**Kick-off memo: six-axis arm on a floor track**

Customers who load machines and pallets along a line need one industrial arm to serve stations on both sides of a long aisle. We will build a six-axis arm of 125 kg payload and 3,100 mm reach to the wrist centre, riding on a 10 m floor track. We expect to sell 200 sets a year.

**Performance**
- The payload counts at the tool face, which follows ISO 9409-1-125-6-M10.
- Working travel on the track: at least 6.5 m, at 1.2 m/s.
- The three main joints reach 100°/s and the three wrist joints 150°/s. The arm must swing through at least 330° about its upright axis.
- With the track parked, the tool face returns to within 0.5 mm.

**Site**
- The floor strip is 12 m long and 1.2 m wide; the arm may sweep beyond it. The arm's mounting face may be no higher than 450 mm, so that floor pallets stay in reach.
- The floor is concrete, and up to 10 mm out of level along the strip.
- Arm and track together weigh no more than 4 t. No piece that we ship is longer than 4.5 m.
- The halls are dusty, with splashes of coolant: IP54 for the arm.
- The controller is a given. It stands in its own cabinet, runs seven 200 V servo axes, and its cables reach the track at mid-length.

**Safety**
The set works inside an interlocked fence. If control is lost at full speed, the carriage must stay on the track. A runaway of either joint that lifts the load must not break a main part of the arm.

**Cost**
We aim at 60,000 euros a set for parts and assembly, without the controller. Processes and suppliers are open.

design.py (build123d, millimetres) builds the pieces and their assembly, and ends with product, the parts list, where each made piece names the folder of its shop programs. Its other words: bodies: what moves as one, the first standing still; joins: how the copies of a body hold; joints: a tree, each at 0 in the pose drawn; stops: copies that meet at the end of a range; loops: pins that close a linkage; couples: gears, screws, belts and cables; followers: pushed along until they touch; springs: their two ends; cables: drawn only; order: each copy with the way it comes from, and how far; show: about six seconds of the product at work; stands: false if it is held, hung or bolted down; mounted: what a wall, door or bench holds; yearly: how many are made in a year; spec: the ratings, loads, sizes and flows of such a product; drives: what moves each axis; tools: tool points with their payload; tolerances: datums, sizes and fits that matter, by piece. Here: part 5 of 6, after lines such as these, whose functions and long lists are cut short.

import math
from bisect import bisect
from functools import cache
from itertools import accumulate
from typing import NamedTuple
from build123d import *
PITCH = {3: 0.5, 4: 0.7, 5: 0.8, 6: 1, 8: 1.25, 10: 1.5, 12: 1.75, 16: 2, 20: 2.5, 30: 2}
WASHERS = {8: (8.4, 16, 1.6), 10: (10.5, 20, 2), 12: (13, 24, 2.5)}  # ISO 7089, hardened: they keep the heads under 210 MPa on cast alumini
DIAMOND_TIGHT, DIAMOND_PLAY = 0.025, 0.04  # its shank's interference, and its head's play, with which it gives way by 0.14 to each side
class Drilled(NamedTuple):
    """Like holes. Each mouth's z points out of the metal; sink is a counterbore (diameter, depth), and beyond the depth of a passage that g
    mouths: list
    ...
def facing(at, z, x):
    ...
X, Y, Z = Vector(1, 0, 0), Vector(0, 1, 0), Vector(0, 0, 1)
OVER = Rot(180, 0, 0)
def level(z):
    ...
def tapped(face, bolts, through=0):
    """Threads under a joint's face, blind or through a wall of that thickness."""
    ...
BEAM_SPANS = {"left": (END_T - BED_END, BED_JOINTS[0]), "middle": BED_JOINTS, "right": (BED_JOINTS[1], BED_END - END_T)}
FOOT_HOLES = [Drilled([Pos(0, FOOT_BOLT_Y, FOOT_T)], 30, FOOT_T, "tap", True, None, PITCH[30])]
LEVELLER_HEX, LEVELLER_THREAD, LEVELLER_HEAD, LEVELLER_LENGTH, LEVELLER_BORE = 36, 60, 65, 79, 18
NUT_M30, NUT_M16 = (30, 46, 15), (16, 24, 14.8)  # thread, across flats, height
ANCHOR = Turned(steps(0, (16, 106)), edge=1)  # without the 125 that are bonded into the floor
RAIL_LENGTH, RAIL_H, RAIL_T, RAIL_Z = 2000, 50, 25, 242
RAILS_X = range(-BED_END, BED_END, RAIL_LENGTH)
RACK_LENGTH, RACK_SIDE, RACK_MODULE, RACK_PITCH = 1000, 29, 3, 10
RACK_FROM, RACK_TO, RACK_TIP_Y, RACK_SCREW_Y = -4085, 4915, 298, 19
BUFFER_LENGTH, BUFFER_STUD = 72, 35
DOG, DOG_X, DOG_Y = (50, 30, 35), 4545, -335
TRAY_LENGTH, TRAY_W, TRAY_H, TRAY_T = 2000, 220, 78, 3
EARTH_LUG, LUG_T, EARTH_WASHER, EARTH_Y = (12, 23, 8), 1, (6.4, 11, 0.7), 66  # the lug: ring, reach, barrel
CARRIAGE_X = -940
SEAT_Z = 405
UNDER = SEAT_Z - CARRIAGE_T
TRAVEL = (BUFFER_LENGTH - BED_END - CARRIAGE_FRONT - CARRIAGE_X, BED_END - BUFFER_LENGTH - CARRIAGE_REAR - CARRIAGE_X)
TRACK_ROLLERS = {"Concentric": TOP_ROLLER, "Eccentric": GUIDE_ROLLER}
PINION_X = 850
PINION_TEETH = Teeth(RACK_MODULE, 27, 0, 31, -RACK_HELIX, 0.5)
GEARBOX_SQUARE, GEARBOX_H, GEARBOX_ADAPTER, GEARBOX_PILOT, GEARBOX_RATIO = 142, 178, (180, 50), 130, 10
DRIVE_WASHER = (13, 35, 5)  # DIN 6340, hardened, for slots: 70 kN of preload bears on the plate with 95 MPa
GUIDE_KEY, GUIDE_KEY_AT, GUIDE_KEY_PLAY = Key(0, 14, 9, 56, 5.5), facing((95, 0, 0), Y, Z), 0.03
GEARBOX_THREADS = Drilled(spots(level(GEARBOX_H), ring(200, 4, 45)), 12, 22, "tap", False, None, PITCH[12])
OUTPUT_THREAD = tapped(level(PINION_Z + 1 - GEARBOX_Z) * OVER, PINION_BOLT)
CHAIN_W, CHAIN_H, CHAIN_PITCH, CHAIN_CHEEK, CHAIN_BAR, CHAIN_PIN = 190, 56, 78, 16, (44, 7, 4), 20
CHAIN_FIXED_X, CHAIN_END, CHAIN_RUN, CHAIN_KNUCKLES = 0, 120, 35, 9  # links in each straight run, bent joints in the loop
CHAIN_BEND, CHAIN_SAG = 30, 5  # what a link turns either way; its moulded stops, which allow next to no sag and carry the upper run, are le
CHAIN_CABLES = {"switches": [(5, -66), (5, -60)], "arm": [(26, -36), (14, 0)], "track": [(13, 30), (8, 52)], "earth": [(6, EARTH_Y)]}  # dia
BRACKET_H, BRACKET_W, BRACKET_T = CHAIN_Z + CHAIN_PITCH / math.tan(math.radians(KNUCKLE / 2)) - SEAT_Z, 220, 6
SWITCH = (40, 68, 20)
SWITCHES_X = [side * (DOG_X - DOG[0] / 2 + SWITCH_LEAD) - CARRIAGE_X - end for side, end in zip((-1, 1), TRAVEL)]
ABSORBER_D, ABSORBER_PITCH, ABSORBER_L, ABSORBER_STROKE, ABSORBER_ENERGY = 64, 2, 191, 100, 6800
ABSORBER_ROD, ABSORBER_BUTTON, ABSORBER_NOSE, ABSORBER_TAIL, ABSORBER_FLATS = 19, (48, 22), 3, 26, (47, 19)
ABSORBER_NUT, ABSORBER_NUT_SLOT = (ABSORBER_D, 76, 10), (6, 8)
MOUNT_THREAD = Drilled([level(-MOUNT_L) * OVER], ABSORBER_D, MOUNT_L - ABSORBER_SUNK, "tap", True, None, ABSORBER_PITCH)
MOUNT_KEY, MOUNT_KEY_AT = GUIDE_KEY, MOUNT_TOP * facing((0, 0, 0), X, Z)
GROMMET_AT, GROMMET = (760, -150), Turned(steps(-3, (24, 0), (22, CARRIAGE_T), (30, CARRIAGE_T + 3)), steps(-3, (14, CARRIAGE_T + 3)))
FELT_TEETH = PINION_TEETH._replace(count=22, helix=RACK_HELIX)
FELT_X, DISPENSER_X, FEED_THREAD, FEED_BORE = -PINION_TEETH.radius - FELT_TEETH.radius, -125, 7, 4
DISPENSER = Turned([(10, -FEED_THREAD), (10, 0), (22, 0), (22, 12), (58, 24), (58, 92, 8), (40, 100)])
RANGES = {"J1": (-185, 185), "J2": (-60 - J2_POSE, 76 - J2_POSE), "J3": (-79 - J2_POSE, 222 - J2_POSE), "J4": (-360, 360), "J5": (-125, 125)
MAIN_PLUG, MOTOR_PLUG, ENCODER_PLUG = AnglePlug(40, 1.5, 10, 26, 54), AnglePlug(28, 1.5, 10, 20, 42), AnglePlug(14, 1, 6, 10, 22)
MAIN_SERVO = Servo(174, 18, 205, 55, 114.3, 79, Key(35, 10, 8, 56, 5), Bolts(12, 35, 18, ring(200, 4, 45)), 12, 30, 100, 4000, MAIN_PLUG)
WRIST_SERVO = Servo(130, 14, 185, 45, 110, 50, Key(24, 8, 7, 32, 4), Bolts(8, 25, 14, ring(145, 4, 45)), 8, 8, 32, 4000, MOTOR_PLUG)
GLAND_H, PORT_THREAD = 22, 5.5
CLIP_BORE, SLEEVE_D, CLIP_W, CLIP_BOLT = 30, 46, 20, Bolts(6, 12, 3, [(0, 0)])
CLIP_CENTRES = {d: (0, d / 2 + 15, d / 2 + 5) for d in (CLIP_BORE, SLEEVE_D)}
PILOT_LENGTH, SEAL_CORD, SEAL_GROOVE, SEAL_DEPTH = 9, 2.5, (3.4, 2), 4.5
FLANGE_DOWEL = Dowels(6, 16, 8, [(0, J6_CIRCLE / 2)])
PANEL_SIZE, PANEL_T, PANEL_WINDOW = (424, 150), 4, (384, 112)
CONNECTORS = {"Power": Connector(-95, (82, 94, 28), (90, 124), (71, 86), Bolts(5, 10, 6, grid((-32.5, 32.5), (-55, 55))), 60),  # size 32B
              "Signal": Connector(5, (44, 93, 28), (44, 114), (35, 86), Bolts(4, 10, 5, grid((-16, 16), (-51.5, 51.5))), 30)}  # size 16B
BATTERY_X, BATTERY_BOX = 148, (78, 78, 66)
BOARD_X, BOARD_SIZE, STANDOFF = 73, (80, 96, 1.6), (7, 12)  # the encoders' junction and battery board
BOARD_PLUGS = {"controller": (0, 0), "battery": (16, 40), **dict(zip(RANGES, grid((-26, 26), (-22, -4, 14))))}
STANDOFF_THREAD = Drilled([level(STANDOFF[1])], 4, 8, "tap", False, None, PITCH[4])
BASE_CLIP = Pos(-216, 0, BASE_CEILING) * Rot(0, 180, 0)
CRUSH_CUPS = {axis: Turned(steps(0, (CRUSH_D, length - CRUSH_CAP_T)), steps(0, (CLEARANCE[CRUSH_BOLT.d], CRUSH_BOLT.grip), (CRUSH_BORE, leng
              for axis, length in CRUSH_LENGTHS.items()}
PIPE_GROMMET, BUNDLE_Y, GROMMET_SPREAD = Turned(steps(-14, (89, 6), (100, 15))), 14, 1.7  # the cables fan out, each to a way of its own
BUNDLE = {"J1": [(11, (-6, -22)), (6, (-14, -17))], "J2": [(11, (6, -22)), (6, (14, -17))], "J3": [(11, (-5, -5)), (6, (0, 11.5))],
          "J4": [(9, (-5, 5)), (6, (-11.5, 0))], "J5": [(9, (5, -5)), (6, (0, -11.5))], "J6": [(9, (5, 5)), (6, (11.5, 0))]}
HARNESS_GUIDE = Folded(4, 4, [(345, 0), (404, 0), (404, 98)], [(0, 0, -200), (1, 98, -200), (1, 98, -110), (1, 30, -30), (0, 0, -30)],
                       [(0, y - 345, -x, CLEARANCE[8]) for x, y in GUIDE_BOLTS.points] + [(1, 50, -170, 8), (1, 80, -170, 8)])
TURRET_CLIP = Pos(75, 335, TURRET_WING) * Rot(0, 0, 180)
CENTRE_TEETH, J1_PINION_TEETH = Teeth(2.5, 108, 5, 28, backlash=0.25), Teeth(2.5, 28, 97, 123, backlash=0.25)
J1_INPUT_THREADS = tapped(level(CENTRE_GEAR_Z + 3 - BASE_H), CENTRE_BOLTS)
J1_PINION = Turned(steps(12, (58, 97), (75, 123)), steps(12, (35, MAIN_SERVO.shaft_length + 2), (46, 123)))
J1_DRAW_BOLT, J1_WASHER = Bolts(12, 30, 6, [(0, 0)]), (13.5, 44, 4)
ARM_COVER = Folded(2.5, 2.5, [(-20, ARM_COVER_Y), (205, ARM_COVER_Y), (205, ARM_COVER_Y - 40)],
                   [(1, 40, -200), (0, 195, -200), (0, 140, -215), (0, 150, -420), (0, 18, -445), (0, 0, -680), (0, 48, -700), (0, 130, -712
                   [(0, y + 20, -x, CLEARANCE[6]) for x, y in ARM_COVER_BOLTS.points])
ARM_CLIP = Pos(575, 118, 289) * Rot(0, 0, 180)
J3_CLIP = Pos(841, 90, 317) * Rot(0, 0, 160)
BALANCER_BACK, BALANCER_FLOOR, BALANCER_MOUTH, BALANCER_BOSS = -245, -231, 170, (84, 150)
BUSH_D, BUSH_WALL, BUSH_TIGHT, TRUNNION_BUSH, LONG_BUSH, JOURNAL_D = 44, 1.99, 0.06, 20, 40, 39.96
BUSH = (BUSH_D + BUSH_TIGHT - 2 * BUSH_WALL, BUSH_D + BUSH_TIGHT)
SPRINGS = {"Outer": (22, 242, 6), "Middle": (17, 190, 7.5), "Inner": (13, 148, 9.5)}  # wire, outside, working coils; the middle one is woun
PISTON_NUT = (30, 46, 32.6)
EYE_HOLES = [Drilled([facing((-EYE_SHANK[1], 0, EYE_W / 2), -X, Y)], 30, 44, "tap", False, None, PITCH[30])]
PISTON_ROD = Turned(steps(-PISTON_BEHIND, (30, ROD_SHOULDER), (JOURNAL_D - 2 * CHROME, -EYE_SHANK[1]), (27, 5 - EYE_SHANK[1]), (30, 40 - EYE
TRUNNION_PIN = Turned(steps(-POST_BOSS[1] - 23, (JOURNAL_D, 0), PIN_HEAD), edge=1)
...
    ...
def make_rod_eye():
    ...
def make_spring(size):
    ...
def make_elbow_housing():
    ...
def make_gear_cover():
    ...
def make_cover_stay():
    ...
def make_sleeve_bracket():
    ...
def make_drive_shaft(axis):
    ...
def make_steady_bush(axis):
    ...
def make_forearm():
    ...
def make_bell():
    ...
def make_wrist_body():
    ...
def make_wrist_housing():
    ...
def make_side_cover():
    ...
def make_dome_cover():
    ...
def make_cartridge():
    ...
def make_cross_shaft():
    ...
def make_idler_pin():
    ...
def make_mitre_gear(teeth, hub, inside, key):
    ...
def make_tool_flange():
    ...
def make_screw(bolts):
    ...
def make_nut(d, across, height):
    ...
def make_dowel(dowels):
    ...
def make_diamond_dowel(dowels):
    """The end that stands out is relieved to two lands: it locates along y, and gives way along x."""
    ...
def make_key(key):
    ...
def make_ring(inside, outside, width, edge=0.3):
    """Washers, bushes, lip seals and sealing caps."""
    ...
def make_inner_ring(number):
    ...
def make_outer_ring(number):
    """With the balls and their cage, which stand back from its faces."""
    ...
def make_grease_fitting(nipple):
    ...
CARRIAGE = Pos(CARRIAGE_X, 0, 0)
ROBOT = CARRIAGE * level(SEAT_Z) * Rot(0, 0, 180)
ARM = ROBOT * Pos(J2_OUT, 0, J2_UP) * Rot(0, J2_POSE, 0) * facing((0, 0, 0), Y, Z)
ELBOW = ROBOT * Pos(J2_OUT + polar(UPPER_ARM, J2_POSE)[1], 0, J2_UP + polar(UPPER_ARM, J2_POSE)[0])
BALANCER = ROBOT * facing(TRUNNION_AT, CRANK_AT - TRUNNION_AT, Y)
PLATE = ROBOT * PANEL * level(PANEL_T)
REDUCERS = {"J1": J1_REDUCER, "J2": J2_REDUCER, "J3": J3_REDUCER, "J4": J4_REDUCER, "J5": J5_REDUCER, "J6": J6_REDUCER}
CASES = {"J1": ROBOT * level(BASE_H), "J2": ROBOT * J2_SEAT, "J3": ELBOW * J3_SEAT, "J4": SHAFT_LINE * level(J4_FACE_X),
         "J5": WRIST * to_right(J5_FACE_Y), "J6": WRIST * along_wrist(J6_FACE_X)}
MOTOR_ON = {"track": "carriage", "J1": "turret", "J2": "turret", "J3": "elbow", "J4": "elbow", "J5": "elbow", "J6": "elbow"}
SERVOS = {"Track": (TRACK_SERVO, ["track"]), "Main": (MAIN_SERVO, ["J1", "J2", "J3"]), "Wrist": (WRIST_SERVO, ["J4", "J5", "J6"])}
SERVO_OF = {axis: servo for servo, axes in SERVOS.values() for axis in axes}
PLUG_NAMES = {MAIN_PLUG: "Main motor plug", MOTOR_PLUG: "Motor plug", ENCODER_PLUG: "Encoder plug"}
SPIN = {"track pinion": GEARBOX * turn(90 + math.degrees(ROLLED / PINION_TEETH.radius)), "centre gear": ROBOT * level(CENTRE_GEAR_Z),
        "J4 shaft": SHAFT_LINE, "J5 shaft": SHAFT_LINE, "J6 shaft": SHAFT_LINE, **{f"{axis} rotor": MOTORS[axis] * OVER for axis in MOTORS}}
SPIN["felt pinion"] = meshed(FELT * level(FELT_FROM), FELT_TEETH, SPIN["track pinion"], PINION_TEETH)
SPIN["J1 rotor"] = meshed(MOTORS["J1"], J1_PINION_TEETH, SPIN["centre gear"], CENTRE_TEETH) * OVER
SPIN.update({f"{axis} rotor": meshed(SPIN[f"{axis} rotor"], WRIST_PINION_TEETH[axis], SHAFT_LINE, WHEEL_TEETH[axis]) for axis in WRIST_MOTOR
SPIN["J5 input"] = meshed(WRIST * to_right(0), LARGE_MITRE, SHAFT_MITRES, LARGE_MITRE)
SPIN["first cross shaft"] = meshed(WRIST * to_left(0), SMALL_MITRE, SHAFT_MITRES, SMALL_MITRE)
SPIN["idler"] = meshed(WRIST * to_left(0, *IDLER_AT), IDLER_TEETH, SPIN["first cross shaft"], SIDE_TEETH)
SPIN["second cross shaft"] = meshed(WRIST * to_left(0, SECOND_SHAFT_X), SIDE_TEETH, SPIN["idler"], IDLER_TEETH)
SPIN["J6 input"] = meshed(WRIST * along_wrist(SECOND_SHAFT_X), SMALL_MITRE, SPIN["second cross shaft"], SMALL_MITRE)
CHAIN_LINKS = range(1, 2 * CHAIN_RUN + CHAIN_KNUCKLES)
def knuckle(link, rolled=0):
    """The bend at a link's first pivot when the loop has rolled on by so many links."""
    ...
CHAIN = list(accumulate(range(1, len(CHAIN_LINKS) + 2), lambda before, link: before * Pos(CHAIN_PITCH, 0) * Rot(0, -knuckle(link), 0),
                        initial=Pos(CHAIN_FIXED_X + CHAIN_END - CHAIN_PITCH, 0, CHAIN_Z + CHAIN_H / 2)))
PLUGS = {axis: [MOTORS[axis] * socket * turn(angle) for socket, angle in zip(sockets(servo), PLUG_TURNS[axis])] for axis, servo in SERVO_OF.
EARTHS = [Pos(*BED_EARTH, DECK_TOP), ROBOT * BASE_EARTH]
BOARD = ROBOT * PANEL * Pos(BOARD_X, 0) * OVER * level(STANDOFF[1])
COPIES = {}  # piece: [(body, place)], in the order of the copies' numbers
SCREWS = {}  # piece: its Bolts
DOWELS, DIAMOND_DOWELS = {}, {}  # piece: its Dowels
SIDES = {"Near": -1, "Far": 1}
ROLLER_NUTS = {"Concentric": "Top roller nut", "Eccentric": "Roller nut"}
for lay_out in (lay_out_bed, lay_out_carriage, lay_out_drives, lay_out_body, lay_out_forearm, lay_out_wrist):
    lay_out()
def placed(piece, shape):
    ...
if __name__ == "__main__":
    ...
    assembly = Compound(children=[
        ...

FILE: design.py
        *placed("Signal plug", make_plug(CONNECTORS["Signal"])),  # Signal plug
        *placed("Battery box", make_battery_box()),  # Battery box
        *placed("Board spacer", make_board_spacer()),  # Board spacer
        *placed("Encoder board", make_encoder_board()),  # Encoder board
        *placed("Board screw", make_screw(SCREWS["Board screw"])),  # Board screw
        *placed("Turret", make_turret()),  # Turret
        *placed("Harness clip", make_harness_clip(CLIP_BORE)),  # Harness clip
        *placed("Base clip", make_harness_clip(SLEEVE_D)),  # Base clip
        *placed("Sleeve clip", make_harness_clip(SLEEVE_D)),  # Sleeve clip
        *placed("Sleeve strap", make_sleeve_strap()),  # Sleeve strap
        *placed("Strap screw", make_screw(SCREWS["Strap screw"])),  # Strap screw
        *placed("Sleeve bracket", make_sleeve_bracket()),  # Sleeve bracket
        *placed("Sleeve bracket screw", make_screw(SCREWS["Sleeve bracket screw"])),  # Sleeve bracket screw
        *placed("Clip screw", make_screw(SCREWS["Clip screw"])),  # Clip screw
        *placed("Centre gear", make_centre_gear()),  # Centre gear
        *placed("Pipe seal", make_ring(*SEALS["Pipe seal"])),  # Pipe seal
        *placed("Drain plug", make_grease_fitting(False)),  # Drain plug
        *placed("Centre gear screw", make_screw(SCREWS["Centre gear screw"])),  # Centre gear screw
        *placed("J1 pinion", make_spur_gear(J1_PINION, J1_PINION_TEETH, MAIN_SERVO.key)),  # J1 pinion
        *placed("J1 washer", make_ring(*J1_WASHER)),  # J1 washer
        *placed("J1 draw bolt", make_screw(SCREWS["J1 draw bolt"])),  # J1 draw bolt
        *placed("Main draw bolt", make_screw(SCREWS["Main draw bolt"])),  # Main draw bolt
        *placed("Cable pipe", make_cable_pipe()),  # Cable pipe
        *placed("Pipe grommet", make_pipe_grommet()),  # Pipe grommet
        *placed("Pipe screw", make_screw(SCREWS["Pipe screw"])),  # Pipe screw
        *placed("Harness guide", make_bent_sheet(HARNESS_GUIDE)),  # Harness guide
        *placed("Guide screw", make_screw(SCREWS["Guide screw"])),  # Guide screw
        *placed("Trunnion pin", make_headed_pin(TRUNNION_PIN, PIN_WAYS["Trunnion"])),  # Trunnion pin
        *placed("Pin nipple", make_grease_fitting(True)),  # Pin nipple
        *placed("Pin screw", make_screw(SCREWS["Pin screw"])),  # Pin screw
        *placed("Grease nipple", make_grease_fitting(True)),  # Grease nipple
        *placed("Grease plug", make_grease_fitting(False)),  # Grease plug
        *placed("Upper arm", make_upper_arm()),  # Upper arm
        *placed("Stop pin", make_stop_pin()),  # Stop pin
        *placed("J2 crush cup", make_crush_cup("J2")),  # J2 crush cup
        *placed("J3 crush cup", make_crush_cup("J3")),  # J3 crush cup
        *placed("Crush screw", make_screw(SCREWS["Crush screw"])),  # Crush screw
        *placed("Crush cap", make_crush_cap()),  # Crush cap

        *placed("Crank pin", make_headed_pin(CRANK_PIN, PIN_WAYS["Crank"])),  # Crank pin
        *placed("Cable cover", make_bent_sheet(ARM_COVER)),  # Cable cover
        *placed("Cable cover screw", make_screw(SCREWS["Cable cover screw"])),  # Cable cover screw
        *placed("Balancer case", make_balancer_case()),  # Balancer case
        *placed("Trunnion bush", make_ring(*BUSH, TRUNNION_BUSH)),  # Trunnion bush
        *placed("Balancer cover", make_balancer_cover()),  # Balancer cover
        *placed("Balancer screw", make_screw(SCREWS["Balancer screw"])),  # Balancer screw
        *placed("Rod guide", make_rod_guide()),  # Rod guide
        *placed("Long bush", make_ring(*BUSH, LONG_BUSH)),  # Long bush
        *placed("Balancer cap", make_balancer_cap()),  # Balancer cap
        *placed("Cap screw", make_screw(SCREWS["Cap screw"])),  # Cap screw
        *placed("Outer spring", make_spring("Outer")),  # Outer spring
        *placed("Middle spring", make_spring("Middle")),  # Middle spring
        *placed("Inner spring", make_spring("Inner")),  # Inner spring
        *placed("Piston rod", make_piston_rod()),  # Piston rod
        *placed("Piston", make_piston()),  # Piston
        *placed("Piston nut", make_nut(*PISTON_NUT)),  # Piston nut
        *placed("Rod eye", make_rod_eye()),  # Rod eye
        *placed("Elbow housing", make_elbow_housing()),  # Elbow housing
        *placed("Cover stay", make_cover_stay()),  # Cover stay
        *placed("Cover back", make_bent_sheet(COVER_BACK)),  # Cover back
        *placed("Cover hood", make_bent_sheet(COVER_HOOD)),  # Cover hood
        *placed("Gear cover", make_gear_cover()),  # Gear cover
        *placed("Forearm", make_forearm()),  # Forearm
        *placed("Forearm bell", make_bell()),  # Forearm bell
        *placed("Stay screw", make_screw(SCREWS["Stay screw"])),  # Stay screw
        *placed("Hood screw", make_screw(SCREWS["Hood screw"])),  # Hood screw
        *placed("Gear cover screw", make_screw(SCREWS["Gear cover screw"])),  # Gear cover screw
        *placed("Gear cover dowel", make_dowel(DOWELS["Gear cover dowel"])),  # Gear cover dowel
        *placed("Gear cover diamond dowel", make_diamond_dowel(GEAR_COVER_DOWELS)),  # Gear cover diamond dowel
        *placed("Forearm screw", make_screw(SCREWS["Forearm screw"])),  # Forearm screw
        *placed("Forearm washer", make_ring(*WASHERS[FOREARM_BOLTS.d])),  # Forearm washer
        *placed("Bell screw", make_screw(SCREWS["Bell screw"])),  # Bell screw
        *placed("Bell washer", make_ring(*WASHERS[BELL_BOLTS.d])),  # Bell washer
        *placed("J4 pinion", make_spur_gear(WRIST_PINIONS["J4"], WRIST_PINION_TEETH["J4"], WRIST_SERVO.key)),  # J4 pinion
        *placed("Wrist washer", make_ring(*WRIST_WASHER)),  # Wrist washer
        *placed("Wrist draw bolt", make_screw(SCREWS["Wrist draw bolt"])),  # Wrist draw bolt
        *placed("J4 wheel", make_spur_gear(WHEELS["J4"], WHEEL_TEETH["J4"], SHAFT_KEYS["J4"])),  # J4 wheel
        *placed("J4 drive shaft", make_drive_shaft("J4")),  # J4 drive shaft
        *placed("J4 key", make_key(SHAFT_KEYS["J4"])),  # J4 key
        *placed("J5 pinion", make_spur_gear(WRIST_PINIONS["J5"], WRIST_PINION_TEETH["J5"], WRIST_SERVO.key)),  # J5 pinion
        *placed("J5 wheel", make_spur_gear(WHEELS["J5"], WHEEL_TEETH["J5"], SHAFT_KEYS["J5"])),  # J5 wheel
        *placed("J5 drive shaft", make_drive_shaft("J5")),  # J5 drive shaft
        *placed("J5 key", make_key(SHAFT_KEYS["J5"])),  # J5 key
        *placed("J6 pinion", make_spur_gear(WRIST_PINIONS["J6"], WRIST_PINION_TEETH["J6"], WRIST_SERVO.key)),  # J6 pinion
        *placed("J6 wheel", make_spur_gear(WHEELS["J6"], WHEEL_TEETH["J6"], SHAFT_KEYS["J6"])),  # J6 wheel
        *placed("J6 drive shaft", make_drive_shaft("J6")),  # J6 drive shaft
        *placed("J6 key", make_key(SHAFT_KEYS["J6"])),  # J6 key
        *placed("Shaft washer", make_ring(*SHAFT_WASHER)),  # Shaft washer
        *placed("Shaft screw", make_screw(SCREWS["Shaft screw"])),  # Shaft screw
        *placed("Wheel cap", make_ring(*SEALS["Wheel cap"])),  # Wheel cap
        *placed("J5 wheel seal", make_ring(*SEALS["J5 wheel seal"])),  # J5 wheel seal
        *placed("J5 tube seal", make_ring(*SEALS["J5 tube seal"])),  # J5 tube seal
        *placed("J4 wheel seal", make_ring(*SEALS["J4 wheel seal"])),  # J4 wheel seal
        *placed("J4 tube seal", make_ring(*SEALS["J4 tube seal"])),  # J4 tube seal
        *placed("J6 steady bush", make_steady_bush("J6")),  # J6 steady bush
        *placed("J5 steady bush", make_steady_bush("J5")),  # J5 steady bush
        *placed("Gear cover seal", make_ring(*SEALS["Gear cover seal"])),  # Gear cover seal
        *placed("Bell seal", make_ring(*SEALS["Bell seal"])),  # Bell seal
        *placed("Bearing 6906 inner", make_inner_ring("6906")),  # Bearing 6906 inner
        *placed("Bearing 6906 outer", make_outer_ring("6906")),  # Bearing 6906 outer
        *placed("Bearing 6910 inner", make_inner_ring("6910")),  # Bearing 6910 inner
        *placed("Bearing 6910 outer", make_outer_ring("6910")),  # Bearing 6910 outer
        *placed("Bearing 6914 inner", make_inner_ring("6914")),  # Bearing 6914 inner
        *placed("Bearing 6914 outer", make_outer_ring("6914")),  # Bearing 6914 outer
        *placed("Wrist body", make_wrist_body()),  # Wrist body
        *placed("Sealing cap", make_ring(0, NOSE_BORE, SEALS["Sealing cap"][2])),  # Sealing cap
        *placed("Hollow mitre gear", make_mitre_gear(LARGE_MITRE, *MITRE_HUBS["hollow"], SHAFT_KEYS["J5"])),  # Hollow mitre gear
        *placed("Large mitre gear", make_mitre_gear(LARGE_MITRE, *MITRE_HUBS["large"], J5_STUB_KEY)),  # Large mitre gear
        *placed("Small mitre gear", make_mitre_gear(SMALL_MITRE, *MITRE_HUBS["small"], CROSS_KEY)),  # Small mitre gear
        *placed("Bearing 6805 inner", make_inner_ring("6805")),  # Bearing 6805 inner
        *placed("Bearing 6805 outer", make_outer_ring("6805")),  # Bearing 6805 outer
        *placed("Cartridge", make_cartridge()),  # Cartridge
        *placed("Cartridge screw", make_screw(SCREWS["Cartridge screw"])),  # Cartridge screw
        *placed("Cross shaft", make_cross_shaft()),  # Cross shaft
        *placed("Side gear", make_spur_gear(SIDE_GEAR, SIDE_TEETH, CROSS_KEY)),  # Side gear
        *placed("Long mitre gear", make_mitre_gear(SMALL_MITRE, *MITRE_HUBS["long"], SHAFT_KEYS["J6"])),  # Long mitre gear
        *placed("Neck seal", make_ring(*SEALS["Neck seal"])),  # Neck seal
        *placed("Cartridge seal", make_ring(*SEALS["Cartridge seal"])),  # Cartridge seal
        *placed("Cross key", make_key(CROSS_KEY)),  # Cross key
        *placed("Side shim", make_ring(*SIDE_SHIM, 0)),  # Side shim
        *placed("Side washer", make_ring(*SIDE_WASHER)),  # Side washer
        *placed("Side gear screw", make_screw(SCREWS["Side gear screw"])),  # Side gear screw
        *placed("Bearing 6002 inner", make_inner_ring("6002")),  # Bearing 6002 inner
        *placed("Bearing 6002 outer", make_outer_ring("6002")),  # Bearing 6002 outer
        *placed("Wrist housing", make_wrist_housing()),  # Wrist housing
        *placed("Cheek seal", make_ring(*SEALS["Cheek seal"])),  # Cheek seal
        *placed("Idler pin", make_idler_pin()),  # Idler pin
        *placed("Idler gear", make_spur_gear(IDLER, IDLER_TEETH)),  # Idler gear
        *placed("Bearing 6202 inner", make_inner_ring("6202")),  # Bearing 6202 inner
        *placed("Bearing 6202 outer", make_outer_ring("6202")),  # Bearing 6202 outer
        *placed("Idler screw", make_screw(SCREWS["Idler screw"])),  # Idler screw
        *placed("Side cover", make_side_cover()),  # Side cover
        *placed("Side cover screw", make_screw(SCREWS["Side cover screw"])),  # Side cover screw
        *placed("Dome cover", make_dome_cover()),  # Dome cover
        *placed("Tool flange", make_tool_flange()),  # Tool flange
        *placed("Flange cap", make_ring(*SEALS["Flange cap"])),  # Flange cap
        *placed("Flange dowel", make_diamond_dowel(FLANGE_DOWEL)),  # Flange dowel
    ])


# ======================================================================== the product
def named(piece, *numbers):
    """The names of a piece's copies: those numbered, or all."""
    return [f"{piece}-{k}" for k in numbers or range(1, len(COPIES[piece]) + 1)]


def place_of(name):
    piece, _, number = name.rpartition("-")
    return COPIES[piece][int(number) - 1][1]


def point(frame, x=0, y=0, z=0):
    return [round(v, 4) for v in (frame * Pos(x, y, z)).position]


def way(frame, local=Z):
    return [round(v, 7) for v in (frame * Pos(local)).position - frame.position]


BLUE, YELLOW, GREY, BLACK = "#0f8fd6 paint", "#f6e213 paint", "#3c3c3e paint", "#141416 paint"
BRIGHT_SCREWS = ("Tray screw", "Plate screw", "Earth screw", "Hood screw", "Cap screw", "Cable cover screw", "Strap screw")
FELT_UNIT = f"felt lubricating pinion, module {FELT_TEETH.module}, {FELT_TEETH.count} teeth, helical, on its hollow axle"
ABSORBER_UNIT = f"industrial shock absorber M{ABSORBER_D} x {ABSORBER_PITCH}, stroke {ABSORBER_STROKE}, {ABSORBER_ENERGY} N m, safety type for emergency stops"


def made(material, finish, *pieces, **more):
    return {piece: {"folder": piece.lower().replace(" ", "_"), "material": material, "finish": finish, **more} for piece in pieces}


def bought(name, material, finish, grams, *holes):
    return {"bought": name, "material": material, "finish": finish, "grams": grams, **({"threads": female(*holes)} if holes else {})}


def female(*sets):
    return [{"male": False, "d": holes.d, "pitch": holes.pitch, "from": point(at), "to": point(at, z=-holes.depth)} for holes in sets for at in holes.mouths]


def male(d, pitch, start, end):
    return [{"male": True, "d": d, "pitch": pitch, "from": [0, 0, start], "to": [0, 0, end]}]


pieces = {
    **made("structural steel S355", BLUE, *(f"{side} beam {section}" for side in SIDES for section in BEAM_SPANS), "Cross member", "Carriage plate", "Drive plate"),
    **made("mild steel S235", BLUE, *(f"Rack seat {section}" for section in BEAM_SPANS), "Long rail seat", "Short rail seat", "End plate", "Deck plate", "Gusset",
           "Joint plate", "Switch dog", "Tray", "Roller block", "Chain bracket", "Wiper plate"),
    **made("alloy steel 42CrMo4", BLUE, "Stop post"),
    **made("mild steel S235", BLUE, "Foot plate", threads=female(*FOOT_HOLES)),
    **made("steel C45", "blackened steel", "Levelling bolt", threads=male(30, PITCH[30], 0, LEVELLER_THREAD)),
    **made("steel C45", "blackened steel", "Floor pad", "Side holder", "Adjuster", "Pinion washer", "Tool flange"),
    **made("steel C45", "ground steel", "Rail"),
    **made("felt", "dark grey felt", "Wiper felt"),
    **made("foam", "black rubber", "Plate gasket"),
    **made("cast iron", GREY, "Base"),
    **made("ductile iron", YELLOW, "Turret", "Upper arm", "Wrist body", "Wrist housing"),
    **made("cast iron", YELLOW, "Balancer case"),
    **made("aluminium A356", YELLOW, "Elbow housing", "Forearm", "Forearm bell", "Side cover", "Dome cover"),
    **made("aluminium 6061-T6", YELLOW, "Gear cover"),
    **made("aluminium 6061-T6", "aluminium", "Cover stay"),
    **made("steel DC01", YELLOW, "Cable cover", "Cover back", "Cover hood", "Balancer cap"),
    **made("steel DC01", GREY, "Connector plate"),
    **made("mild steel S235", YELLOW, "Harness guide", "Sleeve bracket", "Sleeve strap", "Balancer cover", *(f"{axis} crush cup" for axis in CRUSH_CUPS)),
    **made("alloy steel 42CrMo4", YELLOW, "Stop pin", "Crush cap"),
    **made("steel C45", "blackened steel", "Rod eye", threads=female(*EYE_HOLES)),
    **made("steel C45", "steel", "Rack", "Cable pipe", "Piston", "Rod guide", "Cartridge", "Idler pin"),
    **made("alloy steel 42CrMo4", "blackened steel", "Trunnion pin", "Crank pin"),
    **made("alloy steel 42CrMo4", "steel", "Piston rod", threads=[thread for a, b in (PISTON_ROD.outer[:2], PISTON_ROD.outer[-2:]) for thread in male(30, PITCH[30], a[1], b[1])]),
    **made("alloy steel 42CrMo4", "ground steel", "Cross shaft", *(f"{axis} drive shaft" for axis in SHAFTS)),
    **made("case-hardening steel 16MnCr5", "steel", "Track pinion", "Centre gear", "J1 pinion", "Side gear", "Idler gear", *(f"{axis} {gear}" for axis in SHAFTS for gear in ("pinion", "wheel"))),
    **made("spring steel", "steel", *(f"{size} spring" for size in SPRINGS)),
    **made("FR4", "green plastic", "Encoder board"),
    **made("sintered bronze", "bronze", *(f"{axis} steady bush" for axis in STEADY_BUSHES)),
    **made("structural steel S355", BLUE, "Striker"),
    **made("structural steel S355", "blackened steel", "Absorber mount", threads=female(MOUNT_THREAD)),
    **{piece: {"bought": f"{bolts.standard} M{bolts.d}x{bolts.length}", "finish": "zinc steel" if piece in BRIGHT_SCREWS else "blackened steel"} for piece, bolts in SCREWS.items()},
    **{piece.replace("screw", "washer"): {"bought": f"ISO7089 M{bolts.d}", "finish": "blackened steel"} for piece, bolts in SCREWS.items() if bolts.washer},
    **{piece: {"bought": f"ISO2338 {dowels.d}x{dowels.length}", "finish": "blackened steel"} for piece, dowels in DOWELS.items()},
    **{piece: bought(f"diamond locating pin {dowels.d} x {dowels.length}, hardened, shank {DIAMOND_TIGHT} over and head {DIAMOND_PLAY} under size", "steel", "blackened steel",
                     round(dowels.d ** 2 * dowels.length * 0.0047, 1)) for piece, dowels in DIAMOND_DOWELS.items()},
    **{ROLLER_NUTS[kind]: {"bought": f"ISO4035 M{size.stud}x1.5", "finish": "blackened steel"} for kind, size in TRACK_ROLLERS.items()},
    "Lock nut": bought("thin nut ISO 8675 M30 x 2", "steel", "blackened steel", 130, Drilled([level(NUT_M30[2])], 30, NUT_M30[2], pitch=PITCH[30])),
    "Piston nut": bought("self-locking nut ISO 10512 M30 x 2", "steel", "zinc steel", 260, Drilled([level(PISTON_NUT[2])], 30, PISTON_NUT[2], pitch=PITCH[30])),
    "Anchor": {**bought("chemical anchor stud M16 x 230", "steel", "blackened steel", 165), "threads": male(16, PITCH[16], 0, ANCHOR.outer[-1][1])},
    "Anchor nut": {"bought": "ISO4032 M16", "finish": "blackened steel"},
    "Toothed washer": bought("toothed lock washer A 6.4, DIN 6798", "spring steel", "zinc steel", 0.4),
    "Drive washer": bought("hardened washer {} x {} x {}, DIN 6340".format(*DRIVE_WASHER), "steel", "blackened steel", 32),
    "Strain relief": bought("split rubber strain relief grommet for a drag chain's end bracket, seven ways", "rubber", "black rubber", 140),
    "Earth lug": bought("ring terminal M6, 10 mm2, DIN 46234", "copper", "zinc steel", 3),
    "Buffer": {**bought("parabolic rubber buffer 68 x 72 with M12 stud", "rubber", "black rubber", 330), "threads": male(12, PITCH[12], -BUFFER_STUD, 0)},
    "Absorber body": {**bought(ABSORBER_UNIT, "steel", "blackened steel", 3286), "threads": male(ABSORBER_D, ABSORBER_PITCH, -ABSORBER_NOSE, ABSORBER_TAIL - ABSORBER_L)},
    "Absorber rod": bought(ABSORBER_UNIT, "hardened steel", "chrome", 804),
    "Absorber nut": bought("slotted round lock nut M{} x {pitch}, {} x {}".format(*ABSORBER_NUT, pitch=ABSORBER_PITCH), "steel", "blackened steel", 100,
                           Drilled([level(ABSORBER_NUT[2])], ABSORBER_D, ABSORBER_NUT[2], pitch=ABSORBER_PITCH)),
    **{f"Chain {part}": bought("drag chain 56 x 190, pitch 78, least bend radius 150, with end brackets", "PA6-GF30", "black plastic", grams)
       for part, grams in (("link", 310), ("fixed end", 420), ("moving end", 410))},
    **{PLUG_NAMES[plug]: bought(f"keyed angle plug M{plug.thread}, {rating}", "aluminium", "dark grey paint", grams, Drilled([level(0)], plug.thread, plug.grip, pitch=plug.pitch))
       for plug, rating, grams in ((MAIN_PLUG, "6 pins, 70 A 630 V", 280), (MOTOR_PLUG, "6 pins, 46 A 400 V", 110), (ENCODER_PLUG, "6 pins, 3 A 60 V", 16))},
    **{piece: bought(f"rubber-lined cable clip {d} x {CLIP_W}, DIN 3016", "zinc steel", "zinc steel", grams) for piece, d, grams in (("Harness clip", CLIP_BORE, 32), ("Base clip", SLEEVE_D, 46), ("Sleeve clip", SLEEVE_D, 46))},
    "Grommet": bought("rubber grommet sleeve 14 x 22 x 30", "rubber", "black rubber", 12),
    "Pipe grommet": bought("split rubber cable grommet for a hole of 88, twelve ways", "rubber", "black rubber", 190),
    "Board spacer": {**bought("hexagon spacer M4 x 12, male and female", "brass", "brass", 4), "threads": male(4, PITCH[4], -PANEL_T, 0) + female(STANDOFF_THREAD)},
    "Overtravel switch": bought("inductive proximity switch, flat, 24 V, range 15, normally closed", "plastic", "grey plastic", 110),
    "Grease dispenser": {**bought("single-point grease dispenser 120 cm3, gas driven", "plastic", "grey plastic", 240), "threads": male(10, 1, DISPENSER.outer[0][1], 0)},
    **{piece: {**bought("straight grease nipple M10x1", "zinc steel", "blackened steel", 6), "threads": male(10, 1, -PORT_THREAD, 0)} for piece in ("Grease nipple", "Pin nipple")},
    "Grease plug": {**bought("screw plug M10x1, DIN 910", "zinc steel", "blackened steel", 8), "threads": male(10, 1, -PORT_THREAD, 0)},
    **{piece: {**bought("screw plug M10x1 with sealing ring, DIN 910", "zinc steel", "blackened steel", 8), "threads": male(10, 1, -PORT_THREAD, 0)} for piece in ("Blanking plug", "Drain plug")},
    "Vent plug": {**bought("screw-in membrane vent M10x1, IP67", "stainless steel", "stainless steel", 7), "threads": male(10, 1, -PORT_THREAD, 0)},
    "Felt axle": {**bought(FELT_UNIT, "steel", "steel", 140), "threads": male(10, 1, 0, FEED_THREAD)},
    "Felt pinion": bought(FELT_UNIT, "felt", "dark grey felt", 45),
    "Shaft washer": bought("thick washer {} x {} x {}, DIN 7349".format(*SHAFT_WASHER), "steel", "zinc steel", 4.6),
    "Side shim": bought("shim ring {} x {} x {}, DIN 988".format(*SIDE_SHIM), "spring steel", "steel", 1.3),
    "Battery box": bought("battery box with four D cells, 6 V", "plastic", "grey plastic", 720),
    **{f"Power {part}": bought("rectangular power connector 32B, modular, 70 A 400 V, socket and locking hood", "aluminium", "aluminium", grams) for part, grams in (("socket", 560), ("plug", 900))},
    "Signal socket": bought("rectangular signal connector 16B, 10 A 250 V, socket and locking hood", "aluminium", "black plastic", 230),
    "Signal plug": bought("rectangular signal connector 16B, 10 A 250 V, socket and locking hood", "aluminium", "black plastic", 280),
    **{piece: bought(f"{f'lip seal {d} x' if d else 'gearbox sealing cap'} {outside} x {width}, nbr", "rubber", "black rubber", round((outside ** 2 - d ** 2) * width / 600))
       for piece, (d, outside, width) in SEALS.items()},
    **{f"{drive} washer": bought("large washer {} x {} x {}, ISO 7094".format(*washer), "steel", "zinc steel", grams) for drive, washer, grams in (("J1", J1_WASHER, 43), ("Wrist", WRIST_WASHER, 13), ("Side", SIDE_WASHER, 5.4))},
    "Trunnion bush": bought("wrapped bronze bush 40 x 44 x 20 with grease pockets", "phosphor bronze", "bronze", 44),
    "Long bush": bought("wrapped bronze bush 40 x 44 x 40 with grease pockets", "phosphor bronze", "bronze", 88),
    "Small mitre gear": bought("mitre gear, module 2, 20 teeth, hardened, bore 15", "steel", "steel", 91),
    "Large mitre gear": bought("mitre gear, module 2.5, 27 teeth, hardened, bore 20", "steel", "steel", 330),
    "Long mitre gear": bought("mitre gear, module 2, 20 teeth, hardened, long hub, bore 15 H6", "steel", "steel", 120),
    "Hollow mitre gear": bought("mitre gear, module 2.5, 27 teeth, hardened, long ground hub, bore 30 H6", "steel", "steel", 790),
    **{f"{name} key": bought(f"round-ended key {key.w} x {key.h} x {key.length}", "steel", "steel", round(key.w * key.h * key.length * 0.0073, 1))
       for name, key in {**SHAFT_KEYS, "Cross": CROSS_KEY, "Guide": GUIDE_KEY, "Mount": MOUNT_KEY}.items()},
}
for part, grams, holes in (("case", 9500, [GEARBOX_THREADS]), ("output", 4200, [OUTPUT_THREAD]), ("input", 1300, [])):
    pieces[f"Gearbox {part}"] = bought("planetary gearbox 142, 10 to 1, 460 N m", "steel", "aluminium", grams, *holes)
for (kind, size), masses in zip(TRACK_ROLLERS.items(), ((450, 570), (200, 190))):
    name = f"stud-type track roller {size.name}, crowned, 60 HRC"
    for part, grams in zip(("stud", "roller"), masses):
        pieces[f"{kind} {part}"] = bought(name, "bearing steel", "blackened steel", grams)
    pieces[f"{kind} stud"]["threads"] = male(size.stud, 1.5, size.reach - size.thread, size.reach)
for number, grams in {"6002": 30, "6202": 45, "6805": 22, "6906": 50, "6910": 130, "6914": 340}.items():
    for part, share in (("inner", 0.3), ("outer", 0.7)):
        pieces[f"Bearing {number} {part}"] = bought("ball bearing {} C{}, {} x {} x {}".format(number, 3 + (number in BOTH_RINGS_TIGHT), *BEARINGS[number]), "bearing steel", "ground steel", round(grams * share))
for size, watts, masses in (("Track", 4000, (21000, 8000, 5300, 700)), ("Main", 5500, (16000, 7000, 5300, 700)), ("Wrist", 2500, (5000, 2000, 2100, 500))):
    servo = SERVOS[size][0]
    name = f"AC servo motor {servo.square}, {servo.torque} N m, {servo.rpm} rpm, 200 V {watts} W, with brake and absolute encoder"
    for part, finish, grams in zip(("stator", "rotor", "brake", "encoder"), (BLACK, "steel", "zinc steel", "#d8203a plastic"), masses):
        pieces[f"{size} motor {part}"] = bought(name, "steel", finish, grams, *[shaft_thread(servo)] * (part == "rotor"))
    for part, socket, plug in zip(("stator", "encoder"), sockets(servo), (servo.plug, ENCODER_PLUG)):
        pieces[f"{size} motor {part}"]["threads"] = [{"male": True, "d": plug.thread, "pitch": plug.pitch, "from": point(socket), "to": point(socket, z=-plug.grip - 2)}]
    pieces[f"{size} motor seal"] = bought(f"O-ring {servo.pilot - 2 * SEAL_GROOVE[1]:.0f} x {SEAL_CORD}, nbr", "rubber", "black rubber", 2)
for axis, masses in (("J1", (52000, 55000, 7000)), ("J2", (30000, 56000, 2500)), ("J3", (18000, 37000, 3000)),
                     ("J4", (6000, 9000, 2000)), ("J5", (5500, 6500, 500)), ("J6", (2600, 3400, 250))):
    reducer = REDUCERS[axis]
    name = f"cycloidal reducer {reducer.flange[0]}, {reducer.ratio} to 1, {reducer.torque} N m, with main bearings, oil seal and input gear"
    threads = {"carrier": [] if reducer.bolted_through else [tapped(carrier_face(reducer), reducer.carrier_bolts)], "input": [J1_INPUT_THREADS] * (axis == "J1")}
    for part, finish, grams in zip(("case", "carrier", "input"), (BLACK, "steel", "steel"), masses):
        pieces[f"{axis} reducer {part}"] = bought(name, "steel", finish, grams, *threads.get(part, []))
    pieces[f"{axis} reducer seal"] = bought(f"O-ring {reducer.spigot[0] - 2 * SEAL_GROOVE[1]} x {SEAL_CORD}, nbr", "rubber", "black rubber", round(reducer.spigot[0] / 55))

bodies = {"bed": []}
for piece, copies in COPIES.items():
    for name, (body, _) in zip(named(piece), copies):
        bodies.setdefault(body, []).append(name)


def beam_under(name):
    x, y, _ = point(place_of(name), 100 * ("seat" in name))
    return next(f"{'Far' if y > 0 else 'Near'} beam {section}-1" for section, (_, end) in BEAM_SPANS.items() if x < end)


# The bed's seams are MAG fillets, stitched along the seats, and of 7 along both sides of each striker; the motor cover is TIG welded at its corners.
joins = [[name, beam_under(name), "weld"] for piece in ("Foot plate", "Gusset", "Long rail seat", "Short rail seat", "Switch dog", "Striker", *(f"Rack seat {s}" for s in BEAM_SPANS)) for name in named(piece)]
joins += [[name, beam_under(name).replace("Near", side), "weld"] for name in named("Cross member") + named("Deck plate") for side in SIDES]
joins += [[f"End plate-{k}", f"{side} beam {section}-1", "weld"] for k, section in ((1, "left"), (2, "right")) for side in SIDES]
joins += [[name, f"Foot plate-{k // 2 + 1}", "weld"] for k, name in enumerate(named("Gusset"))] + [["Cover back-1", "Cover hood-1", "weld"]]
joins += [[bolt, pad, "rests"] for bolt, pad in zip(named("Levelling bolt"), named("Floor pad"))]
# Dowels (m6), lip seals, grommets and sealing caps are sold oversize, but have their nominal sizes here
joins += [[name, f"{bar}-{k // 2 + 1}", "press"] for bar in ("Rail", "Rack") for k, name in enumerate(named(f"{bar} dowel"))]
joins += [[name, beam_under(name), "press"] for name in named("Joint dowel")]
joins += [[f"{joint} {kind}-1", seat, "press"] for joint, seat in (("Base", "Carriage plate-1"), ("Gear cover", "Elbow housing-1")) for kind in ("dowel", "diamond dowel")]
joins += [["Flange dowel-1", "J6 reducer carrier-1", "press"]]
SEATS = {"6906": [("J6 wheel-1", "Elbow housing-1"), ("J6 wheel-1", "J5 wheel-1")], "6910": [("J5 wheel-1", "J4 wheel-1"), *[("Hollow mitre gear-1", "Wrist body-1")] * 2],
         "6914": [("J4 wheel-1", "Gear cover-1"), ("Cartridge-1", "Wrist housing-1")], "6805": [("Long mitre gear-1", "Hollow mitre gear-1")],
         "6002": [(f"Cross shaft-{k}", f"Cartridge-{k}") for k in (1, 1, 2, 2)], "6202": [("Idler pin-1", "Idler gear-1")]}
# In the wrist's gearbox and neck each bearing is pressed onto its gear on the bench, and its outer ring slides in on retaining compound: no force goes through the balls.
BEDDED = [*named("Bearing 6906 outer"), *named("Bearing 6910 outer"), "Bearing 6914 outer-1"]
RINGS = {f"Bearing {number} {part}-{k + 1}": seat for number, pairs in SEATS.items() for k, pair in enumerate(pairs) for part, seat in zip(("inner", "outer"), pair)}
joins += [[name, seat, "glue" if name in BEDDED else "press"] for name, seat in RINGS.items()]
joins += [[*pair, "press"] for pair in (("Pipe seal-1", "Centre gear-1"), ("Cheek seal-1", "Wrist housing-1"), ("Sealing cap-1", "Wrist body-1"), ("Idler pin-1", "Wrist housing-1"),
                                        ("Rod guide-1", "Balancer cover-1"), ("Long bush-3", "Rod eye-1"), ("Large mitre gear-1", "J5 reducer input-1"),
                                        ("Small mitre gear-3", "J6 reducer input-1"), ("Gear cover seal-1", "Gear cover-1"), ("Bell seal-1", "Forearm bell-1"),
                                        ("Flange cap-1", "Tool flange-1"), ("Wheel cap-1", "J6 wheel-1"), ("Pipe grommet-1", "Cable pipe-1"), ("Pipe seal-2", "Base-1"), ("Neck seal-1", "Wrist body-1"),
                                        ("Strain relief-1", "Chain fixed end-1"), ("Strain relief-2", "Chain moving end-1"))]
for k in (1, 2):
    joins += [[f"Trunnion bush-{k}", "Balancer case-1", "press"], [f"Long bush-{k}", "Rod guide-1", "press"],
              [f"Side gear-{k}", f"Cross shaft-{k}", "press"], [f"Small mitre gear-{k}", f"Cross shaft-{k}", "press"],
              [f"Cartridge seal-{k}", f"Cartridge-{k}", "press"], [f"Stop pin-{k}", "Upper arm-1", "press"]]
joins += [[f"{axis} drive shaft-1", f"{axis} wheel-1", "press"] for axis in SHAFTS]
joins += [[f"{axis} {seal} seal-1", f"{axis} {seat}-1", "press"] for axis in TUBE_ROUND.values() for seal, seat in (("wheel", "wheel"), ("tube", "drive shaft"))]
joins += [[cap, cup, "press"] for cap, cup in zip(named("Crush cap"), named("J2 crush cup") + named("J3 crush cup"))]
joins += [[name, f"{axis} drive shaft-1", "glue"] for axis in STEADY_BUSHES for name in named(f"{axis} steady bush")]  # retaining compound


def hinge(name, on, moves, frame, **more):
    return {"name": name, "type": "hinge", "on": on, "moves": moves, "at": point(frame), "axis": way(frame), **more}


LINKS = ["carriage", "turret", "upper arm", "elbow", "wrist body", "wrist housing", "flange"]
AXES = {**CASES, "J3": CASES["J3"] * OVER}
SPIN_ON = {**{f"{axis} rotor": body for axis, body in MOTOR_ON.items()}, "track pinion": "carriage", "felt pinion": "carriage", "centre gear": "turret", "J4 shaft": "elbow",
           "J5 shaft": "wrist body", "J6 shaft": "wrist body", "J5 input": "wrist body", "first cross shaft": "wrist body",
           "idler": "wrist housing", "second cross shaft": "wrist housing", "J6 input": "wrist housing"}

ROLLERS = [(name, body, at * level(-size.w / 2)) for kind, size in TRACK_ROLLERS.items() for name, (body, at) in zip(named(f"{kind} roller"), COPIES[f"{kind} roller"])]
joints = [{"name": "track", "type": "slide", "on": "bed", "moves": "carriage", "at": point(CARRIAGE, z=RAIL_Z), "axis": [1, 0, 0], "range": TRAVEL},
          *(hinge(axis, on, moves, AXES[axis], range=RANGES[axis]) for axis, on, moves in zip(RANGES, LINKS, LINKS[1:])),
          hinge("balancer", "turret", "balancer", BALANCER * Rot(0, 90, 0)),
          {"name": "balancer rod", "type": "slide", "on": "balancer", "moves": "balancer rod", "at": point(BALANCER, z=BALANCER_MOUTH), "axis": way(BALANCER)},
          *(hinge(body, on, body, SPIN[body]) for body, on in SPIN_ON.items()),
          *(hinge(body, "carriage", body, at) for _, body, at in ROLLERS),
          *({"name": body, "type": "slide", "on": "carriage", "moves": body, "at": point(at), "axis": way(at, -Z), "range": [0, ABSORBER_STROKE]} for body, at in COPIES["Absorber rod"]),
          *(hinge(f"chain link {k}", f"chain link {k - 1}" if k > 1 else "bed", f"chain link {k}", CHAIN[k] * Rot(90, 0, 0),
                  range=[-CHAIN_SAG * (k > 1) - knuckle(k), CHAIN_BEND - knuckle(k)], limp=True) for k in CHAIN_LINKS)]


def geared(follows, drive, ratio, *between, **more):
    return {"follows": follows, "drive": drive, "ratio": ratio, "between": [name if name[-2] == "-" else f"{name}-1" for name in between], **more}


def reduced(follows, axis):
    """The J5 reducer's input turns in the carrier, and its case is the output."""
    return geared(follows, axis, -REDUCERS[axis].ratio, f"{axis} reducer input", f"{axis} reducer {'case' if axis == 'J5' else 'carrier'}", unit=True)


FIRST_STAGE = {"J1": CENTRE_TEETH.count / J1_PINION_TEETH.count, "J2": 1, "J3": 1, **{axis: WHEEL_TEETH[axis].count / WRIST_PINION_TEETH[axis].count for axis in SHAFTS}}
# The wrist is a differential: the controller also turns the J5 and J6 motors with J4, and the J6 motor with J5. Each train
# follows its own axis only, and the pinion and each roller name only the length of rack or rail that they stand on
couples = [
    geared("track pinion", "track", math.degrees(1 / PINION_TEETH.radius), "Track pinion", f"Rack-{(CARRIAGE_X + PINION_X - RACK_FROM) // RACK_LENGTH + 1}"),
    geared("track rotor", "track pinion", -GEARBOX_RATIO, "Gearbox input", "Gearbox output", unit=True),
    geared("felt pinion", "track pinion", -PINION_TEETH.count / FELT_TEETH.count, "Felt pinion", "Track pinion"),
    *(reduced(body, axis) for body, axis in zip(("centre gear", "J2 rotor", "J3 rotor", "J4 shaft", "J5 input", "J6 input"), REDUCERS)),
    geared("J1 rotor", "centre gear", FIRST_STAGE["J1"], "J1 pinion", "Centre gear"),
    geared("J5 shaft", "J5 input", 1, "Hollow mitre gear", "Large mitre gear"),
    geared("second cross shaft", "J6 input", -1, "Small mitre gear-2", "Small mitre gear-3"),
    geared("idler", "second cross shaft", -SIDE_TEETH.count / IDLER_TEETH.count, "Idler gear", "Side gear-2"),
    geared("first cross shaft", "idler", -IDLER_TEETH.count / SIDE_TEETH.count, "Side gear-1", "Idler gear"),
    geared("J6 shaft", "first cross shaft", 1, "Long mitre gear", "Small mitre gear"),
    *(geared(f"{axis} rotor", f"{axis} shaft", -FIRST_STAGE[axis], f"{axis} pinion", f"{axis} wheel") for axis in SHAFTS),
    *({"follows": body, "drive": "track", "friction": True, "between": [name, f"Rail-{bisect(RAILS_X, at.position.X) + len(RAILS_X) * (at.position.Y > 0)}"]} for name, body, at in ROLLERS),
]

EFFICIENCY = {"cycloidal": 0.8, "planetary": 0.94}
OVERLOAD = 2.2  # the amplifiers' current limit


def drive(axis, ratio, efficiency, unit, most=math.inf, **more):
    """What a motor gives at its joint, up to the most that its reducer is rated for; unit turns rpm of the output into the joint's speed."""
    size, (servo, axes) = next(item for item in SERVOS.items() if axis in item[1][1])
    rated = int(min(servo.torque * ratio * efficiency, most))
    return {"joint": axis, "by": [f"{size} motor {part}-{axes.index(axis) + 1}" for part in ("stator", "rotor")], "rated": rated,
            "peak": int(rated * min(servo.peak / servo.torque, OVERLOAD)), "speed": int(servo.rpm / ratio * unit), "brake": True, **more}


# The J6 motor turns with J4 as well as with J5
drives = [drive("track", GEARBOX_RATIO * 1000 / PINION_TEETH.radius, EFFICIENCY["planetary"], 1000 * math.pi / 30),
          *(drive(axis, reducer.ratio * FIRST_STAGE[axis], EFFICIENCY["cycloidal"], 6, reducer.torque, **{"J5": {"with": "J4"}, "J6": {"with": "J5"}}.get(axis, {})) for axis, reducer in REDUCERS.items())]


BEND = 140  # the widest radius to which a cable is dressed


def via(body, frame, *places):
    """Corners of a cable's way on one body; a fourth number is how far a bundle fans out there."""
    return [(body, (frame * Pos(*at[:3])).position, at[3] if len(at) > 3 else 1) for at in places]


def clipped(body, clip, d, *places):
    """Corners on the axis of a clip of that bore."""
    return via(body, clip * Pos(CLIP_CENTRES[d]), *((x, 0, 0) for x in places))


def leaving(body, frame, lead):
    """A cable's end at a frame, and its first corner along that frame's z."""
    return via(body, frame, (0, 0, 0), (0, 0, lead))


def strand(corners, heading, offset):
    """The corners of one cable in a bundle: it keeps its place in the section round every bend."""
    out, offset = [], Vector(offset)
    for (body, here, spread), after in zip(corners, [*corners[1:], None]):
        going = (after[1] - here).normalized() if after else heading
        mitre = (heading + going).normalized()
        out.append((body, here + (offset - heading * offset.dot(mitre) / heading.dot(mitre)) * spread, 1))
        offset, heading = offset - mitre * 2 * offset.dot(mitre), going
    return out


def cable(d, finish, corners):
    """Straight runs between the corners, and at each the widest bend that they leave room for."""
    runs = [b[1] - a[1] for a, b in zip(corners, corners[1:])]
    turns = [0, *(math.tan(math.radians(a.get_angle(b)) / 2) + 1e-6 for a, b in zip(runs, runs[1:])), 0]
    room = [(run.length - 2) / (a + b) for run, a, b in zip(runs, turns, turns[1:])]
    through = []
    for k, (body, here, _) in enumerate(corners):
        reach = turns[k] * min(BEND, *room[max(k - 1, 0):k + 1])
        ends = [(side, runs[j].normalized()) for side, j in ((-1, k - 1), (1, k)) if 0 <= j < len(runs)]
        through += [[body, [round(v, 2) for v in here + along * side * reach], [round(v, 4) for v in along]] for side, along in ends[:1 + (reach > 1)]]
    return {"d": d, "finish": finish, "through": through}


def through_chain(y):
    """From the chain's fixed end, link by link, to the carriage."""
    return [*via("bed", CHAIN[0], (CHAIN_PITCH - CHAIN_END, y, 0)), *(corner for k in CHAIN_LINKS for corner in via(f"chain link {k}", CHAIN[k], (0, y, 0))),
            *via("carriage", CHAIN[-1], (CHAIN_END, y, 0))]


def into_motor(axis, encoder, lead):
    plug = ENCODER_PLUG if encoder else SERVO_OF[axis].plug
    return leaving(MOTOR_ON[axis], PLUGS[axis][encoder] * facing((plug.reach, 0, plug.rise), X, Z), lead)[::-1]


def from_board(plug, lead):
    return leaving("carriage", BOARD * Pos(*BOARD_PLUGS[plug], BOARD_SIZE[2]), lead)


def from_lug(body, frame):
    return leaving(body, frame * facing((EARTH_LUG[1], 0, EARTH_WASHER[2] + EARTH_LUG[2] / 2), X, Z), 45)


def from_socket(x, y, lead):
    return leaving("carriage", PLATE * Pos(x, y) * OVER, lead)


# From the turret's grommet to the base's clip the harness lies in a loose turn 1.4 m long, so that J1 twists it by 130 degrees a metre
BASE_LOOP = via("carriage", ROBOT, (0, BUNDLE_Y, 40), (0, 220, 40), (210, 90, 45), (170, -170, 70), (-90, -190, 100))
BASE_LOOP += clipped("carriage", ROBOT * BASE_CLIP, SLEEVE_D, -80, -12, 12, 65)
GATHERED = {axis: [(side * 12.3, -12.3), (side * 17.7, -4.5)] for axis, side in (("J1", -1), ("J2", 1))}  # there the turret's cables lie close to the bundle
# The harness rises through J1, loops round J2 and J3 in two sleeves
# The J3 sleeve lies outboard of the hub, between clips that never stand more than 635 apart, with 715 of length; all its bends are three diameters wide.
J2_LOOP = [*clipped("turret", ROBOT * TURRET_CLIP, SLEEVE_D, 12, -238), *via("turret", ROBOT, (595, 410, 595)), *via("upper arm", ARM, (25, 66, 306), (220, 66, 306), (440, 84, 306))]
J3_LOOP = [*via("upper arm", ARM, (735, 80, 324)), *clipped("upper arm", ARM * J3_CLIP, SLEEVE_D, 40, -30), *via("elbow", ELBOW, (-52, 380, -84), (86, 516, 80), (178, 564, 166)),
           *clipped("elbow", ELBOW * BRACKET_CLIPS[0], SLEEVE_D, 30, -49), *clipped("elbow", ELBOW * BRACKET_CLIPS[1], SLEEVE_D, -20)]
HARNESS = [*via("turret", ROBOT, *((0, BUNDLE_Y, z, GROMMET_SPREAD) for z in (378, 412, 500)), (0, 297, 458)), *J2_LOOP, *clipped("upper arm", ARM * ARM_CLIP, CLIP_BORE, 60, -40),
           *via("upper arm", ARM, (700, 84, 312)), *J3_LOOP, *clipped("elbow", ELBOW * ELBOW_CLIP, CLIP_BORE, -115, 20), *via("elbow", ELBOW, (122, 144, 218), (120, -1, 214), (112, -1, 75))]
SLEEVE_GREY = "#8d8f92 plastic"
# For the power and the encoder cable of each axis: where it leaves HARNESS, its own corners, and the lead into its plug.
BRANCHES = {"J1": [(3, [(-150, 100, 445), (-295, 100, 412), (-295, -60, 412), (-280, -80, 560)], 80), (3, [(-150, 84, 456), (-276, 84, 422), (-276, -40, 422), (-266, -70, 620)], 70)],
            "J2": [(3, [(100, -80, 530)], 100), (3, [(104, -76, 545)], 110)],
            "J3": [(-1, [(140, 20, 125)], 40), (-1, [(97, 0, 76), (90, -150, 70), (83, -190, 65)], 30)],
            "J4": [(-1, [(105, 15, 96), (117, -120, 78), (125, -196, 88)], 118), (-1, [(128, 23, 96), (117, -163, 92), (60, -164, 96)], 174)],
            "J5": [(-1, [(76, 26, 105), (106, -148, 71)], 46), (-1, [(118, 24, 115), (107, -140, 77), (45, -147, 94)], 36)],
            "J6": [(-2, [(108, 93, 209)], 46), (-2, [(90, 97, 227), (10, 98, 231)], 34)]}


def motor_cable(axis, encoder):
    (d, offset), (shared, own, lead) = BUNDLE[axis][encoder], BRANCHES[axis][encoder]
    on_turret = MOTOR_ON[axis] == "turret"
    source = from_board(axis, 70) if encoder else from_socket(CONNECTORS["Power"].x, 12 * int(axis[1]) - 42, 80)
    in_base = strand(BASE_LOOP, -Z, way(ROBOT, Vector(GATHERED[axis][encoder] if on_turret else offset)))[::-1]
    on_arm = strand(HARNESS, Z, way(ROBOT, Vector(offset)))[:shared] + via(MOTOR_ON[axis], ROBOT if on_turret else ELBOW, *own)
    return cable(d, "black rubber" if on_turret else SLEEVE_GREY, source + in_base + on_arm + into_motor(axis, encoder, lead))


def switch_cable(k):
    x, y = GROMMET_AT[0], GROMMET_AT[1] + 6 * k - 3
    d, across = CHAIN_CABLES["switches"][k]
    below = via("carriage", CARRIAGE, (x + 60, across, SEAT_Z + BRACKET_H + CHAIN_H / 2), (x, y, SEAT_Z + 60), (x, y, UNDER - 4), (x, y, UNDER - 34))
    return cable(d, "black rubber", through_chain(across) + below + leaving("carriage", CARRIAGE * facing((SWITCHES_X[k], DOG_Y + SWITCH[1] / 2, UNDER - SWITCH[2] / 2), Y, X), 110)[::-1])


# The robot works inside the user's interlocked fence. The controller, with the main breaker and a fuse for each rail, stands in its own cabinet.
# Its rails, which all come in through the drag chain:
#   motors    200 V three-phase from one amplifier each; the stop buttons open two contactors before them. Current, its peak for up to three seconds,
#             and the contacts' rating: track 20, 44 and 46 A; J1 to J3 25, 55 and 70 A; J4 to J6 11, 24 and 40 A
#   brakes    90 V DC, 0.5 A each, from the stop board's brake relays, on two cores of each motor's cable; without current the springs hold
#   encoders  5 V, 0.3 A each, from the servo card; with the power off, 6 V and 0.3 mA from the battery box through the encoder board,
#             which also sends it along the signal cable to the servo card, for the track's encoder
#   switches  24 V, 0.1 A, from the stop board; the two overtravel switches lie in its stop circuit, which stays open until it is reset
# The power connector's twelve modules: five of two 70 A contacts, three of three 40 A contacts, one of twelve for the brakes, and three blanks; its frame is the earth.
#   arm power, 26 across       amplifiers 1 to 6 and the brake relays, to the power plug; from its socket to each motor thin-walled ETFE cores in a braid
#                              (11: 4 x 4 mm2 of 3.3 each, 9: 4 x 1.5 mm2, and the brake's pair)
#   arm signal, 14 across      servo card, to the signal plug; from its socket to the encoder board (9), and from there to each encoder (6)
#   track power (13), encoder (8)   amplifier 7 and its brake relay, to the track motor
#   overtravel (5), two        stop board, to each switch
#   earth (6), 10 mm2          the bed's earth screw, which also takes the cabinet's earth, to the base's; each motor has an earth core of its own
#   battery (4)                battery box, to the encoder board
cables = [*(cable(d, "black rubber", through_chain(y) + via("carriage", CHAIN[-1], (CHAIN_END + 90, y, 0)) + leaving("carriage", PLATE * Pos(size.x, 0, size.body[2] + size.hood + GLAND_H), 90)[::-1])
            for (d, y), size in zip(CHAIN_CABLES["arm"], CONNECTORS.values())),
          *(cable(d, "black rubber", through_chain(y) + via("carriage", CHAIN[-1], (CHAIN_END + 170, y, 0)) + into_motor("track", encoder, lead))
            for encoder, ((d, y), lead) in enumerate(zip(CHAIN_CABLES["track"], (100, 70)))),
          switch_cable(0), switch_cable(1),
          cable(CHAIN_CABLES["earth"][0][0], "#9ab520 plastic", from_lug("bed", EARTHS[0]) + via("bed", EARTHS[0], (150, -20, TRAY_H + 20), (270, -95, TRAY_H + 20))
                + via("bed", CHAIN[0], (-CHAIN_END, EARTH_Y, 0)) + through_chain(EARTH_Y) + via("carriage", CHAIN[-1], (CHAIN_END + 200, EARTH_Y, 0)) + from_lug("carriage", EARTHS[1])[::-1]),
          cable(9, "black rubber", from_socket(CONNECTORS["Signal"].x, 0, 70) + from_board("controller", 54)[::-1]),
          cable(4, "red plastic", from_socket(BATTERY_X, 0, 60) + from_board("battery", 44)[::-1]),
          *(motor_cable(axis, encoder) for axis in BRANCHES for encoder in (0, 1)),
          *(cable(SLEEVE_D, SLEEVE_GREY, loop) for loop in (J2_LOOP, J3_LOOP))]
